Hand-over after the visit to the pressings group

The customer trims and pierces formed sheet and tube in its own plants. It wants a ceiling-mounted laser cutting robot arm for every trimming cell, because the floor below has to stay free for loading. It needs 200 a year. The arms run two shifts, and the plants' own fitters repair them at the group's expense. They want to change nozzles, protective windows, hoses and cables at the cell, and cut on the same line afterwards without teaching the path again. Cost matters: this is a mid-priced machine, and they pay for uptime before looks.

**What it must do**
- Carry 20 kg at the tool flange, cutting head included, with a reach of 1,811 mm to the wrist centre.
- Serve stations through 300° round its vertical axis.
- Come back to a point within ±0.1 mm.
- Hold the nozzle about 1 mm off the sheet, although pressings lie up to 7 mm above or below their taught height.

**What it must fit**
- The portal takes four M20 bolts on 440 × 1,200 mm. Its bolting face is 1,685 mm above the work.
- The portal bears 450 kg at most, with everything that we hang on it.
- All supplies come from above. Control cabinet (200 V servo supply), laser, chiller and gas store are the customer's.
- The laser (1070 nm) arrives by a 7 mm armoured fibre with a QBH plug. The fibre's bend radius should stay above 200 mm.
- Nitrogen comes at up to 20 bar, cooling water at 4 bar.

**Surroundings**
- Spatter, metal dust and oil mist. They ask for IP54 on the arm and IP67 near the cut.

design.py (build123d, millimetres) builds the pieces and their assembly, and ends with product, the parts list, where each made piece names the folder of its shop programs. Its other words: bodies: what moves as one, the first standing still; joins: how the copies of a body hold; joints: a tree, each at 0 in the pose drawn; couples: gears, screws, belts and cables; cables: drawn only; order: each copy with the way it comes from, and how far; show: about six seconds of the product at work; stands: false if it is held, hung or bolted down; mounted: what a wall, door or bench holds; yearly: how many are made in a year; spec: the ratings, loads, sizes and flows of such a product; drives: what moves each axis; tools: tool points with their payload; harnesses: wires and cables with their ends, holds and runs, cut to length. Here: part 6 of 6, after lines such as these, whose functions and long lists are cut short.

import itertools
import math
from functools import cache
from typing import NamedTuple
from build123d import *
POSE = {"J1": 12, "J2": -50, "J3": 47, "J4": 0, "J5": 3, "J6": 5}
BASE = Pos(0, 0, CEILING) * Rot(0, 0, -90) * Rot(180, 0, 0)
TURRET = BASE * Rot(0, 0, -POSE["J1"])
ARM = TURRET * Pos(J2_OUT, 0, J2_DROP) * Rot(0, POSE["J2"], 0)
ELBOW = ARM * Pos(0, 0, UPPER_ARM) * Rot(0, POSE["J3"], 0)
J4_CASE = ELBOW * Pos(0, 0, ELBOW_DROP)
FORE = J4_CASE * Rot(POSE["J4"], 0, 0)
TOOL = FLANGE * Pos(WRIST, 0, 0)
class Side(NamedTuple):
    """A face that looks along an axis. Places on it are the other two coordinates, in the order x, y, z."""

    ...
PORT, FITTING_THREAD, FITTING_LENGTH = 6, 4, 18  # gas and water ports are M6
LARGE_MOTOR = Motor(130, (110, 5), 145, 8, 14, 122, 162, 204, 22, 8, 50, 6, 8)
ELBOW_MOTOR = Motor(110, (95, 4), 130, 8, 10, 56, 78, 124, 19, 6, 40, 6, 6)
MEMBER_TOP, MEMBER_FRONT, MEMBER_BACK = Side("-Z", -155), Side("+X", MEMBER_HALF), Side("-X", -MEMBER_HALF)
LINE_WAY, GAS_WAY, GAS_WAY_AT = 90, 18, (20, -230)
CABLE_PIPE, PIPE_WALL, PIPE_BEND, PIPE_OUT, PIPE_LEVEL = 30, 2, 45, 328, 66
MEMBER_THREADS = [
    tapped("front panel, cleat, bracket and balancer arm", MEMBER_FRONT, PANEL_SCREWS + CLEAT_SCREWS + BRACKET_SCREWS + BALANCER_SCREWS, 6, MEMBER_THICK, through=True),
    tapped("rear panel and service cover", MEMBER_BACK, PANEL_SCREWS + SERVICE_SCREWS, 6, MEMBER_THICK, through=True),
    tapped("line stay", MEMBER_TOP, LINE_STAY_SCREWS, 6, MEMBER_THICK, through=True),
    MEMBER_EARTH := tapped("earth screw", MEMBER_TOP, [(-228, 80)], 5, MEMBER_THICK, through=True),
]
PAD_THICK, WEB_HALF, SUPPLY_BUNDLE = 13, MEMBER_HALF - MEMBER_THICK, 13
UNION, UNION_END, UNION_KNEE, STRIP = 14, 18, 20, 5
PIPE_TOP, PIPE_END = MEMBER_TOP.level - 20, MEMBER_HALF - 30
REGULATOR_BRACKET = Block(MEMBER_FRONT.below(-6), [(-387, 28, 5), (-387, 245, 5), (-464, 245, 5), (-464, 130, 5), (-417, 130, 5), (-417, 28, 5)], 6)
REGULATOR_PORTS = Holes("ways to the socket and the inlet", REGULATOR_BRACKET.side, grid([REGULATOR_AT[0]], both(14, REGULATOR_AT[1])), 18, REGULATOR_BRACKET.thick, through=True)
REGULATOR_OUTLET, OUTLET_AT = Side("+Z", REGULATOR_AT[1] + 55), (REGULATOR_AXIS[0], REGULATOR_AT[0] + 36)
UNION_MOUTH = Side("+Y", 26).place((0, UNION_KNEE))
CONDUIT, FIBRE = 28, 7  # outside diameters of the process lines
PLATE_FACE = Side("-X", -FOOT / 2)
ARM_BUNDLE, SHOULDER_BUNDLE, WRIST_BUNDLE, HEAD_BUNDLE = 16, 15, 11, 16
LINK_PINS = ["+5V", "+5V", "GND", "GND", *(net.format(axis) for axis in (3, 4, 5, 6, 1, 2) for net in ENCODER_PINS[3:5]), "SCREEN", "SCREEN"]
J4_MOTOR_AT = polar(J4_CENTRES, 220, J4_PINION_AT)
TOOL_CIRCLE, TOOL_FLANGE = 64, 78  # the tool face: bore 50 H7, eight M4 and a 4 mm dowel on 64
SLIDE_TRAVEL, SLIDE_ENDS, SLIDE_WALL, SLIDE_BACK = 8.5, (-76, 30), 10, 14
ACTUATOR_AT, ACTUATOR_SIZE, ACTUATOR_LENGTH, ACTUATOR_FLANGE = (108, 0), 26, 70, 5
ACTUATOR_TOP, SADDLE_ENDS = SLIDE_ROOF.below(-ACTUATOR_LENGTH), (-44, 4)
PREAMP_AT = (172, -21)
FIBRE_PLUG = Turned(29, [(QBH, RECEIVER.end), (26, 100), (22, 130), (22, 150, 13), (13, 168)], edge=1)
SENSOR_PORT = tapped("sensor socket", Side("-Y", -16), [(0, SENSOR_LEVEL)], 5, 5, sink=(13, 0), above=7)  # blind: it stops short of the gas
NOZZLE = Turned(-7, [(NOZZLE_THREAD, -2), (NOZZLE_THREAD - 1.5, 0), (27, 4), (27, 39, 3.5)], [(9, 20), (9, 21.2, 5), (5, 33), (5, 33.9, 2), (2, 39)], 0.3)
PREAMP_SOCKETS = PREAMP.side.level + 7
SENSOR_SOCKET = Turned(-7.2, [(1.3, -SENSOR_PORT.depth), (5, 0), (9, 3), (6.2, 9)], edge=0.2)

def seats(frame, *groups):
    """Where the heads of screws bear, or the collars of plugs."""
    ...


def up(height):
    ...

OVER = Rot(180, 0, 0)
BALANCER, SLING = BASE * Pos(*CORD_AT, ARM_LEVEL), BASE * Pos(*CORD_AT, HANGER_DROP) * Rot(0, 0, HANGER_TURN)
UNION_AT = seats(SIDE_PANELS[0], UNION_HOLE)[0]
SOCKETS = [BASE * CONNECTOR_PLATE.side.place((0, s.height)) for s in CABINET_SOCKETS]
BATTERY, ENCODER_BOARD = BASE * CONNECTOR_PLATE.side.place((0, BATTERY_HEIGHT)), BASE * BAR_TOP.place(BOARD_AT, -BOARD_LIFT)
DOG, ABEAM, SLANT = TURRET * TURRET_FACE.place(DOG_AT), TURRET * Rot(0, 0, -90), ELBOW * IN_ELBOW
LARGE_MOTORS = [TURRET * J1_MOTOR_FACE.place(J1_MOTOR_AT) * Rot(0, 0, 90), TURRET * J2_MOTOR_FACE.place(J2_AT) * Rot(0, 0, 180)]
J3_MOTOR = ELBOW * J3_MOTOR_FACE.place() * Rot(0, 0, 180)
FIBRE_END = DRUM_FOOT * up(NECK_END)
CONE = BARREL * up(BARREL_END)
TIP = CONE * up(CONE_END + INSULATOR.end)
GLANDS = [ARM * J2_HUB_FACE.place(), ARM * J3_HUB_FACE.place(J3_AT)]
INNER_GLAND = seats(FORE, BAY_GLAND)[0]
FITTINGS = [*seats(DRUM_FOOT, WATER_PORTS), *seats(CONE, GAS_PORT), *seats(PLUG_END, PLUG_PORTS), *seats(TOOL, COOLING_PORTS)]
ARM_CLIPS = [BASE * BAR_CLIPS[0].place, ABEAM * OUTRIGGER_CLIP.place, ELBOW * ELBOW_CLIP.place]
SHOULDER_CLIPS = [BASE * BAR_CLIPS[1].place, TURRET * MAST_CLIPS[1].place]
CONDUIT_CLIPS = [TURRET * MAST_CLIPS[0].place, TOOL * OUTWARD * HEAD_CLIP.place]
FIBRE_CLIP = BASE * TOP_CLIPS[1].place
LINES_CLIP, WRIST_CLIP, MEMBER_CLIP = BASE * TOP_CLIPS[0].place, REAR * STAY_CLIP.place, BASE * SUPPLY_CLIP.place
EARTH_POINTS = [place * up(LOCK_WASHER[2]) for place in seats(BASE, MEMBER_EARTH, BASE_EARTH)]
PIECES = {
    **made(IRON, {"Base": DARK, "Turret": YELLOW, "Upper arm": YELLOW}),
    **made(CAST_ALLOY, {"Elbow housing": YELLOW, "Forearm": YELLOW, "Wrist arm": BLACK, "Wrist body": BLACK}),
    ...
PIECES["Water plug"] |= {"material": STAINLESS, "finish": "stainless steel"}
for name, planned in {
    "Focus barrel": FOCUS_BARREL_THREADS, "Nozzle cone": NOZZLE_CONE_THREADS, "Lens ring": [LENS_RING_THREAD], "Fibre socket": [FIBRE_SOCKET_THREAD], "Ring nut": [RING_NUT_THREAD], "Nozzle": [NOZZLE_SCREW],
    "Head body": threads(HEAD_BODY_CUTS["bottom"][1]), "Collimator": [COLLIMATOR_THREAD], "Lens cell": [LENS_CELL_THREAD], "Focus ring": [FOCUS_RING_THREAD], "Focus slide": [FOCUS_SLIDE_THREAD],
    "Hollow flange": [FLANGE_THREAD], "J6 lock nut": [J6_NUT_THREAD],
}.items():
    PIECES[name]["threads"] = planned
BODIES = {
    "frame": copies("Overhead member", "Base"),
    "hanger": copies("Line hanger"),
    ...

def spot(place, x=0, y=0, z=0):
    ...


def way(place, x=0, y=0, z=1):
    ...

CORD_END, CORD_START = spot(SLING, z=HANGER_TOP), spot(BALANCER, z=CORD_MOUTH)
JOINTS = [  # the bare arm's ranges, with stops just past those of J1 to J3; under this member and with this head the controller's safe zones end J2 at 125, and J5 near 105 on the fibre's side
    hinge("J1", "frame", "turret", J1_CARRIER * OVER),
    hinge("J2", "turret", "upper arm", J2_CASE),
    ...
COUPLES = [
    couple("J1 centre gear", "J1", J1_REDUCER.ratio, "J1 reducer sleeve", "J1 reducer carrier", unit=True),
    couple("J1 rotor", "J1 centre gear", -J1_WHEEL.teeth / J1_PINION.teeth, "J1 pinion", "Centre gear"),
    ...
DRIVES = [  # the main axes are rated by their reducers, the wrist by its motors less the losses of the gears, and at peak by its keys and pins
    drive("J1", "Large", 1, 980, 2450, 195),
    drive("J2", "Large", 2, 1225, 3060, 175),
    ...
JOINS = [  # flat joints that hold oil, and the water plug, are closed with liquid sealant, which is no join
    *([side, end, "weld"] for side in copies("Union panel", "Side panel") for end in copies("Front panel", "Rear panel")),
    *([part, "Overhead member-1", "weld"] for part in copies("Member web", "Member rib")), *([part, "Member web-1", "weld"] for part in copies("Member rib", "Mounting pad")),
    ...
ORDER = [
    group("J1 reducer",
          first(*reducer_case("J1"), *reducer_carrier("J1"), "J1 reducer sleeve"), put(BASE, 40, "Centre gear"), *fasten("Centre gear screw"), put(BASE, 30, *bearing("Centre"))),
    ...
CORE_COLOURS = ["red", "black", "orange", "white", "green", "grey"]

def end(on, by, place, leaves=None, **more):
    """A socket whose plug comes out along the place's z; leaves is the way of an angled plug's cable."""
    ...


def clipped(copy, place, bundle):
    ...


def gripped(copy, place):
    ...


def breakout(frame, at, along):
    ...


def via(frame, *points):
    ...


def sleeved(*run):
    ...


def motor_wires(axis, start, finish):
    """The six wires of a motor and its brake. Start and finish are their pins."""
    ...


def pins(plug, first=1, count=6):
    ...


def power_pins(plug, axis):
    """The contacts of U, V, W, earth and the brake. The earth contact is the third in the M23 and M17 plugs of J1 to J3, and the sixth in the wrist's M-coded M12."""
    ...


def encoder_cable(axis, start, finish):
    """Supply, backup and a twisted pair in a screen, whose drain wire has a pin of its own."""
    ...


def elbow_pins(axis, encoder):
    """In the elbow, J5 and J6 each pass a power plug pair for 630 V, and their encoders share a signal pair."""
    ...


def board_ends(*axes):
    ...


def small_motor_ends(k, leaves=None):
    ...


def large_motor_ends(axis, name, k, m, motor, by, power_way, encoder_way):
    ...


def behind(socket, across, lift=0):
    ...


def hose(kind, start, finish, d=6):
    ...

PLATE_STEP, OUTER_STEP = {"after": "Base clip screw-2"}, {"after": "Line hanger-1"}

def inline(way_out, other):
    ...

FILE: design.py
ARM_HARNESS = {  # it is drawn in plugs first, and the split glands close on it afterwards
    "name": "Arm",
    "after": "Wrist bolt-4",
    "ends": {
        "cabinet": end("Motor socket-1", "Mini-Fit 2x12", behind(SOCKETS[1], -14)), **board_ends(3, 4, 5, 6), **inline(1, "Wrist"),
        **large_motor_ends(3, "J3", 1, ELBOW_MOTOR, J3_MOTOR, "M17 6", way(ELBOW), way(ELBOW)), **small_motor_ends(1, way(SLANT, -1, 0, 0))},
    "holds": {
        "base": clipped("Arm clip-1", ARM_CLIPS[0], ARM_BUNDLE), "table": clipped("Arm clip-2", ARM_CLIPS[1], ARM_BUNDLE),
        "J2 hub": gripped("Arm gland-1", GLANDS[0]), "J3 hub": gripped("Arm gland-2", GLANDS[1]), "neck": clipped("Arm clip-3", ARM_CLIPS[2], ARM_BUNDLE),
        "fork": breakout(ELBOW, (112, 22, 102), (-1, 0.3, -0.3)), "J3 branch": breakout(ELBOW, (-75, 40, 100), (-1, 0, 0)), "J4 branch": breakout(ELBOW, (-75, 32, 122), (-1, 0, 0))},
    "runs": [
        ["cabinet", 155, "base"], *([f"board{axis}", length, "base"] for axis, length in ((3, 69), (4, 67), (5, 69), (6, 75))),
        sleeved("base", 595, *via(BASE, (-10, -20, 72), (10, -18, 120), (-2, -14, 225), (-4, -12, 400)), *via(TURRET, (4, -45, 455), (15, -100, 430)), "table"),
        sleeved("table", 355, *via(TURRET, (20, -225, 370), (52, -274, 390), (108, -294, 455), (146, -272, 514)), "J2 hub"),
        sleeved("J2 hub", 885, *via(ARM, (0, -177, 40), (0, -174, 90), (0, -150, 180), (0, -126, 350), (0, -114, 620), (0, -102, 750)), "J3 hub"),
        sleeved("J3 hub", 400, *via(ELBOW, (18, -205, 12), (75, -215, 55), (125, -160, 92), (141, -80, 104)), "neck"),
        sleeved("neck", 64, "fork"), ["fork", 105, *via(ELBOW, (70, 10, 116)), "elbow"],
        sleeved("fork", 125, *via(ELBOW, (75, 8, 122), (40, 0, 130)), "power5"), sleeved("fork", 122, *via(ELBOW, (75, 20, 122), (40, 18, 130)), "power6"),
        sleeved("fork", 430, *via(ELBOW, (98, 40, 60), (108, 42, 10), (106, 18, -18), (104, -8, 10), (84, -6, 56), (48, 22, 86), (0, 42, 96)), "J3 branch"),
        sleeved("fork", 325, *via(ELBOW, (112, 10, 70), (118, 2, 42), (108, 20, 26), (90, 34, 52), (60, 36, 92), (0, 32, 122)), "J4 branch"),
        sleeved("J3 branch", 205, *via(ELBOW, (-135, 75, 115)), "motor3"), ["J3 branch", 255, *via(ELBOW, (-130, 110, 125)), "encoder3"],
        sleeved("J4 branch", 300, *via(ELBOW, (-125, 70, 130)), *via(SLANT, (-115, J4_MOTOR_AT[1] + 11, 225)), "motor4"),
        ["J4 branch", 320, *via(ELBOW, (-130, 70, 135)), *via(SLANT, (-118, J4_MOTOR_AT[1] - 11, 220)), "encoder4"]],
    "wires": [wire for k, axis in enumerate((3, 4, 5, 6)) for wire in motor_wires(axis, pins("cabinet", 1 + 6 * k), power_pins("motor", axis) if axis < 5 else elbow_pins(axis, False))],
    "cables": [encoder_cable(axis, pins(f"board{axis}"), pins(f"encoder{axis}") if axis < 5 else elbow_pins(axis, True)) for axis in (3, 4, 5, 6)],
}
WRIST_HARNESS = {  # it lies at the side of the way through the forearm, and twists along it
    "name": "Wrist",
    "after": "Wrist bolt-4",
    "ends": {**inline(-1, "Arm"), **small_motor_ends(2), **small_motor_ends(3)},
    "holds": {"stay": clipped("Wrist clip-1", WRIST_CLIP, WRIST_BUNDLE), "bay": gripped("Wrist gland-1", INNER_GLAND)},
    "runs": [
        sleeved("elbow", 210, *via(ELBOW, (-160, 2, 145), (-175, 0, 190), (-150, 0, 228)), "stay"),
        sleeved("power5", 185, *via(ELBOW, (-140, -8, 158), (-158, -14, 195), (-142, -16, 230)), "stay"), sleeved("power6", 190, *via(ELBOW, (-140, 16, 158), (-158, 10, 195), (-142, -2, 230)), "stay"),
        sleeved("stay", 490, *via(J4_CASE, (0, 0, -12)), *via(FORE, (170, -8, 0), (250, -55, 0)), "bay"),
        *(["bay", length, f"{name}{axis}"] for axis in (5, 6) for name, length in (("motor", 120), ("encoder", 130)))],
    "wires": [wire for axis in (5, 6) for wire in motor_wires(axis, elbow_pins(axis, False), power_pins("motor", axis))],
    "cables": [encoder_cable(axis, elbow_pins(axis, True), pins(f"encoder{axis}")) for axis in (5, 6)],
}
SHOULDER_HARNESS = {
    "name": "Shoulder",
    "after": "J2 motor bolt-4",
    "ends": {
        "cabinet": end("Motor socket-1", "Mega-Fit 2x4", behind(SOCKETS[1], 28, 8)), "brakes": end("Motor socket-1", "Mini-Fit 2x2", behind(SOCKETS[1], 28, -9)), **board_ends(1, 2),
        **large_motor_ends(1, "Large", 1, LARGE_MOTOR, LARGE_MOTORS[0], "M23 6", way(TURRET, 1, 0, 0), way(TURRET, 1, 0, 0)),
        **large_motor_ends(2, "Large", 2, LARGE_MOTOR, LARGE_MOTORS[1], "M23 6", way(TURRET), way(TURRET))},
    "holds": {"base": clipped("Shoulder clip-1", SHOULDER_CLIPS[0], SHOULDER_BUNDLE), "mast": clipped("Shoulder clip-2", SHOULDER_CLIPS[1], SHOULDER_BUNDLE)},
    "runs": [
        ["cabinet", 150, "base"], ["brakes", 165, "base"], *([f"board{axis}", 68, "base"] for axis in (1, 2)),
        sleeved("base", 550, *via(BASE, (-5, 30, 65), (35, 40, 95), (36, 36, 150), (8, 16, 225), (6, 16, 400)), "mast"),
        sleeved("mast", 180, "motor1"), ["mast", 200, "encoder1"], sleeved("mast", 195, *via(TURRET, (0, 48, 590)), "motor2"), ["mast", 245, *via(TURRET, (25, 85, 600)), "encoder2"]],
    "wires": [wire for k, axis in enumerate((1, 2)) for wire in motor_wires(axis, pins("cabinet", 1 + 4 * k, 4) + pins("brakes", 1 + 2 * k, 2), power_pins("motor", axis))],
    "cables": [encoder_cable(axis, pins(f"board{axis}"), pins(f"encoder{axis}")) for axis in (1, 2)],
}
LINK_HARNESS = {
    "name": "Encoder link", **PLATE_STEP,
    "ends": {"cabinet": end("Encoder socket-1", "Micro-Fit 2x9", behind(SOCKETS[0], 0)), "board": {"board": "Encoder board-1", "ref": "J7"}},
    "runs": [{"via": ["cabinet", 45, "board"], "cover": "twisted"}],
    "wires": [[net, f"cabinet.{pin}", f"board.{pin}", f"AWG26 {CORE_COLOURS[(pin - 1) // 2 if pin < 5 else 4 - pin % 2 if pin < 17 else 5]}", 0.45 * (pin < 5)] for pin, net in enumerate(LINK_PINS, 1)],
}
BATTERY_HARNESS = {
    "name": "Battery", **PLATE_STEP,
    "ends": {"box": end("Battery box-1", "lead", BATTERY * OVER), "board": {"board": "Encoder board-1", "ref": "J8"}},
    "runs": [["box", 180, *via(BASE, (-150, 20, 192), (-138, 54, 150)), "board"]],
    "wires": [["CELLS", "box.1", "board.1", "AWG24 red", 0.01], ["GND", "box.2", "board.2", "AWG24 black", 0.01]],
}
GAS_HARNESS = {
    "name": "Gas feed",
    "ends": {"regulator": end("Gas regulator-1", "fitting", BASE * REGULATOR_OUTLET.place(OUTLET_AT)), "union": end("Gas union-1", "fitting", UNION_AT * UNION_MOUTH)},
    "runs": [["regulator", 342, *via(BASE, (285, -390, 295), (205, -350, 346), (115, -303, 318)), "union"]],
    "cables": [hose("white PA hose 8x5", "regulator", "union", 8)],
}
SUPPLY_HOLD = clipped("Supply clip-1", MEMBER_CLIP, SUPPLY_BUNDLE)
REGULATOR_SOCKET, REGULATOR_INLET = (BASE * REGULATOR_BRACKET.side.flipped().place(at) for at in REGULATOR_PORTS.points)
SUPPLY_HARNESS = {  # it comes through the cable pipe from the gas store and the cabinet
    "name": "Regulator supply",
    "ends": {
        "store": {"by": "open", "at": spot(BASE, PIPE_OUT, 0, PIPE_TOP - 30), "out": way(BASE)},
        "inlet": end("Gas regulator-1", "fitting", REGULATOR_INLET), "signal": end("Gas regulator-1", "M8 4", REGULATOR_SOCKET)},
    "holds": {"clip": SUPPLY_HOLD},
    "runs": [
        ["store", 685, *via(BASE, (PIPE_OUT, 0, PIPE_LEVEL - PIPE_BEND), (PIPE_OUT - 13, 0, PIPE_LEVEL - 13), (PIPE_END, 0, PIPE_LEVEL), (205, -50, 60), (215, -200, 10)), "clip"],
        ["clip", 335, *via(BASE, (218, -390, 30), (212, -432, 150)), "inlet"], ["clip", 295, *via(BASE, (224, -385, 30), (200, -430, 125)), "signal"]],
    "cables": [hose("black PA hose 8x5", "store", "inlet", 8), {**hose("4x0.14 screened robot cable", "store", "signal", 4.5), "amps": 0.3}],
}
SENSOR_HARNESS = {
    "name": "Height sensor",
    "ends": {"preamplifier": end("Preamplifier-1", "SMA", TOOL * Side("+Z", PREAMP_AT[1] + 16).place((PREAMP_AT[0], PREAMP_SOCKETS))), "cone": end("Sensor socket-1", "SMA", seats(CONE, SENSOR_PORT)[0] * up(SENSOR_SOCKET.end))},
    "runs": [["preamplifier", 185, *via(TOOL, (172, -62, 50), (172, -88, 96), (172, -74, 134)), "cone"]],
    "cables": [hose("coax", "preamplifier", "cone", 2.8)],
}
SOURCE_HEIGHT = 56  # the lines go on overhead to the laser source, the chiller and the cabinet


def source(hold):
    return {"by": "open", "at": [*hold["at"][:2], hold["at"][2] + SOURCE_HEIGHT], "out": [0, 0, -1]}


def hose_end(k):
    return end(f"Push-in fitting-{k}", "fitting", FITTINGS[k - 1] * up(FITTING_LENGTH))


LINE_HOLDS = {"base": clipped("Lines clip-1", LINES_CLIP, HEAD_BUNDLE), **{name: clipped(f"Conduit clip-{k + 1}", CONDUIT_CLIPS[k], CONDUIT) for k, name in enumerate(("mast", "head"))}}
CONDUIT_WAY = [  # down behind the wrist, up over the hanger, and in a second loop to the head
    [10, -20, 715], [15, 0, 590], [50, 0, 470], [120, -30, 385], [210, -90, 350], [290, -165, 380], [345, -240, 460], [375, -310, 555], [392, -390, 650], *via(SLING, (-30, 4, 3), (0, 4, 0), (30, 4, 3)),
    [440, -590, 700], [462, -700, 675], [478, -805, 625], [475, -880, 535], [445, -905, 425], [395, -860, 330], [335, -755, 295], [285, -645, 320]]

PROCESS_HARNESS = {
    "name": "Process lines", **OUTER_STEP,
    "ends": {
        "source": source(LINE_HOLDS["base"]), "union": end("Gas union-1", "fitting", UNION_AT * up(-UNION_END) * OVER),
        "water in": hose_end(4), "water out": hose_end(7), "gas": hose_end(3),
        "actuator": end("Actuator body-1", "M8 6", TOOL * Side("-Y", ACTUATOR_AT[1] - ACTUATOR_SIZE / 2).place((ACTUATOR_AT[0], ACTUATOR_TOP.level + 14))),
        "preamplifier": end("Preamplifier-1", "M8 4", TOOL * Side("-X", PREAMP_AT[0] - 24).place((PREAMP_SOCKETS, PREAMP_AT[1])))},
    "holds": LINE_HOLDS,
    "runs": [
        ["source", SOURCE_HEIGHT, "base"], ["union", 800, *via(BASE, (80, -205, 190), (35, -215, 70), (*GAS_WAY_AT, -20), (*GAS_WAY_AT, -160), (25, -160, -255), (0, -50, -270)), "base"],
        sleeved("base", 799, *via(BASE, (4, -8, 0), (14, -4, 225), (14, -4, 400)), "mast"),
        {"via": ["mast", 2420, *CONDUIT_WAY, "head"], "cover": "conduit 20"},
        ["head", 330, *via(TOOL, (15, -135, -215), (30, -90, -240), (100, -90, -240), (160, -80, -225)), "water in"], ["head", 430, *via(TOOL, (10, -140, -190), (10, -110, -120), (90, -120, -30), (160, -100, 10)), "water out"],
        ["head", 480, *via(TOOL, (10, -135, -190), (5, -95, -120), (40, -85, 0), (90, -70, 90)), "gas"], ["head", 345, *via(TOOL, (15, -130, -195), (15, -85, -140), (35, -65, -50), (85, -55, -15)), "preamplifier"],
        ["head", 300, *via(TOOL, (18, -125, -205), (40, -90, -195), (95, -100, -165)), "actuator"]],
    "cables": [hose("blue PU hose 6x4", "source", "water in"), hose("blue PU hose 6x4", "source", "water out"), hose("PA hose 6x4", "union", "gas"),
               {**hose("6x0.25 screened robot cable", "source", "actuator", 5.5), "amps": 1}, {**hose("4x0.14 screened robot cable", "source", "preamplifier", 4.5), "amps": 0.1}],
}
WATER_LINKS = [
    {"name": name, **OUTER_STEP, "ends": {"from": hose_end(start), "to": hose_end(finish)}, "runs": [["from", length, *via(TOOL, *points), "to"]], "cables": [hose("blue PU hose 6x4", "from", "to")]}
    for name, start, finish, length, points in (("Collimator water", 5, 1, 195, [(172, -76, -235), (172, -96, -170)]), ("Head water", 2, 6, 180, [(168, -92, -80), (152, -94, -10)]))]


def earth_harness(name, k, leaves, length, end_at, comes):
    """A protective conductor from the cabinet to a screw of its own. The lug goes under the screw, which the order drives first."""
    lug = {"on": f"Earth screw-{k}", "by": "ring M5", "at": spot(EARTH_POINTS[k - 1]), "out": way(BASE, *leaves), "row": way(EARTH_POINTS[k - 1])}
    return {"name": name, "ends": {"supply": {"by": "open", "at": spot(BASE, *end_at), "out": way(BASE, *comes)}, "lug": lug},
            "runs": [["supply", length, "lug"]], "wires": [["PE", "supply.1", "lug.1", "4 mm2 green-yellow"]]}


EARTH_HARNESSES = [earth_harness("Member earth", 1, (0, 1, 0), 70, (MEMBER_EARTH.points[0][0], 160, MEMBER_TOP.level - 3), (0, -1, 0)), earth_harness("Robot earth", 2, (0, 1, 0), 70, (PLATE_FACE.level - 3, 80, 14), (0, -1, 0))]
FIBRE_HOLD = clipped("Fibre clip-1", FIBRE_CLIP, FIBRE)
FIBRE_HARNESS = {
    "name": "Fibre", **OUTER_STEP,
    "ends": {"source": source(FIBRE_HOLD), "head": end("Fibre plug-1", "lead", FIBRE_END * up(FIBRE_PLUG.end))},
    "holds": {"base": FIBRE_HOLD},
    "runs": [["source", SOURCE_HEIGHT, "base", 3270, *via(BASE, (-10, 10, 0), (-14, 3, 225), (-14, 3, 400)), *via(TURRET, (25, 30, 600)),
              [-20, -30, 820], [-15, -50, 635], [0, -75, 545], [35, -110, 470], [95, -165, 425], [165, -220, 425], [230, -265, 475], [290, -310, 555], [345, -360, 640], [378, -415, 690],
              *via(SLING, (-30, -16, 8), (0, -16, 4), (30, -16, 8)), [430, -590, 670], [465, -660, 575], [480, -710, 470], [460, -760, 385], [415, -830, 320], [350, -905, 310], [285, -960, 385],
              [235, -950, 480], [190, -890, 560], [150, -795, 610], [120, -690, 615], "head"]],
    "cables": [hose("black armoured laser fibre with interlock pair", "source", "head", FIBRE)],
}


# ======================================================================== the robot at work

TRIM = [  # J1 to J6 at the taught points of a trimming cut, 520 across, round a domed pressing
    (-7, -5, 1, 2, 23, 2), (-18, 3, 3, 8, 3, 8), (-21, 17, 1, 9, -20, 9), (-18, 31, -5, 7, -38, 7), (-11, 41, -11, 4, -49, 4), (-2, 46, -14, -1, -54, -1),
    (7, 46, -14, -5, -53, -5), (16, 40, -10, -10, -48, -10), (22, 30, -4, -13, -37, -13), (25, 16, 1, -14, -19, -14), (21, 2, 3, -12, 5, -12), (9, -5, 1, -7, 24, -7)]


def go(angles, height, seconds, **more):
    return {"move": {**dict(zip(POSE, angles)), "height": height}, "seconds": seconds, **more}


SHOW = [
    go(TRIM[0], -SLIDE_TRAVEL, 0.9), go(TRIM[0], SLIDE_TRAVEL / 2, 0.3),
    *(go(angles, SLIDE_TRAVEL / 2, 0.32, steady=True) for angles in TRIM[1:] + TRIM[:1]),
    go(TRIM[0], -SLIDE_TRAVEL, 0.3), go([0] * len(POSE), 0, 0.9),
]

product = {
    "name": "Overhead laser cutting robot",
    "yearly": 200,
    "pieces": PIECES,
    "bodies": BODIES,
    "joins": JOINS,
    "joints": JOINTS,
    "couples": COUPLES,
    "drives": DRIVES,
    "tools": [{"on": "Hollow flange-1", "at": spot(TOOL), "payload_kg": 20}],
    "cables": [{"d": 2.5, "finish": "steel", "through": [["frame", CORD_START, [0, 0, -1]], ["hanger", CORD_END, [0, 0, -1]]]}],
    "harnesses": [LINK_HARNESS, BATTERY_HARNESS, SHOULDER_HARNESS, ARM_HARNESS, WRIST_HARNESS, SUPPLY_HARNESS, GAS_HARNESS, PROCESS_HARNESS, *WATER_LINKS, FIBRE_HARNESS, SENSOR_HARNESS, *EARTH_HARNESSES],
    "order": ORDER,
    "show": SHOW,
    "stands": False,
    "mounted": ["Overhead member-1"],
    "spec": {
        "grams": 350000,
        "mates": [["Hollow flange-1", f"PCD {TOOL_CIRCLE}"]],
        "flows": [{"of": "nitrogen", "bar": 20, "in": spot(FITTINGS[2], z=8), "out": spot(TIP, z=NOZZLE.end - 2), "bore": 2},
                  *({"of": "water", "bar": 4, "in": spot(FITTINGS[k], z=8), "out": spot(FITTINGS[k + 1], z=8), "bore": 2.5} for k in (0, 3, 5))],
    },
}
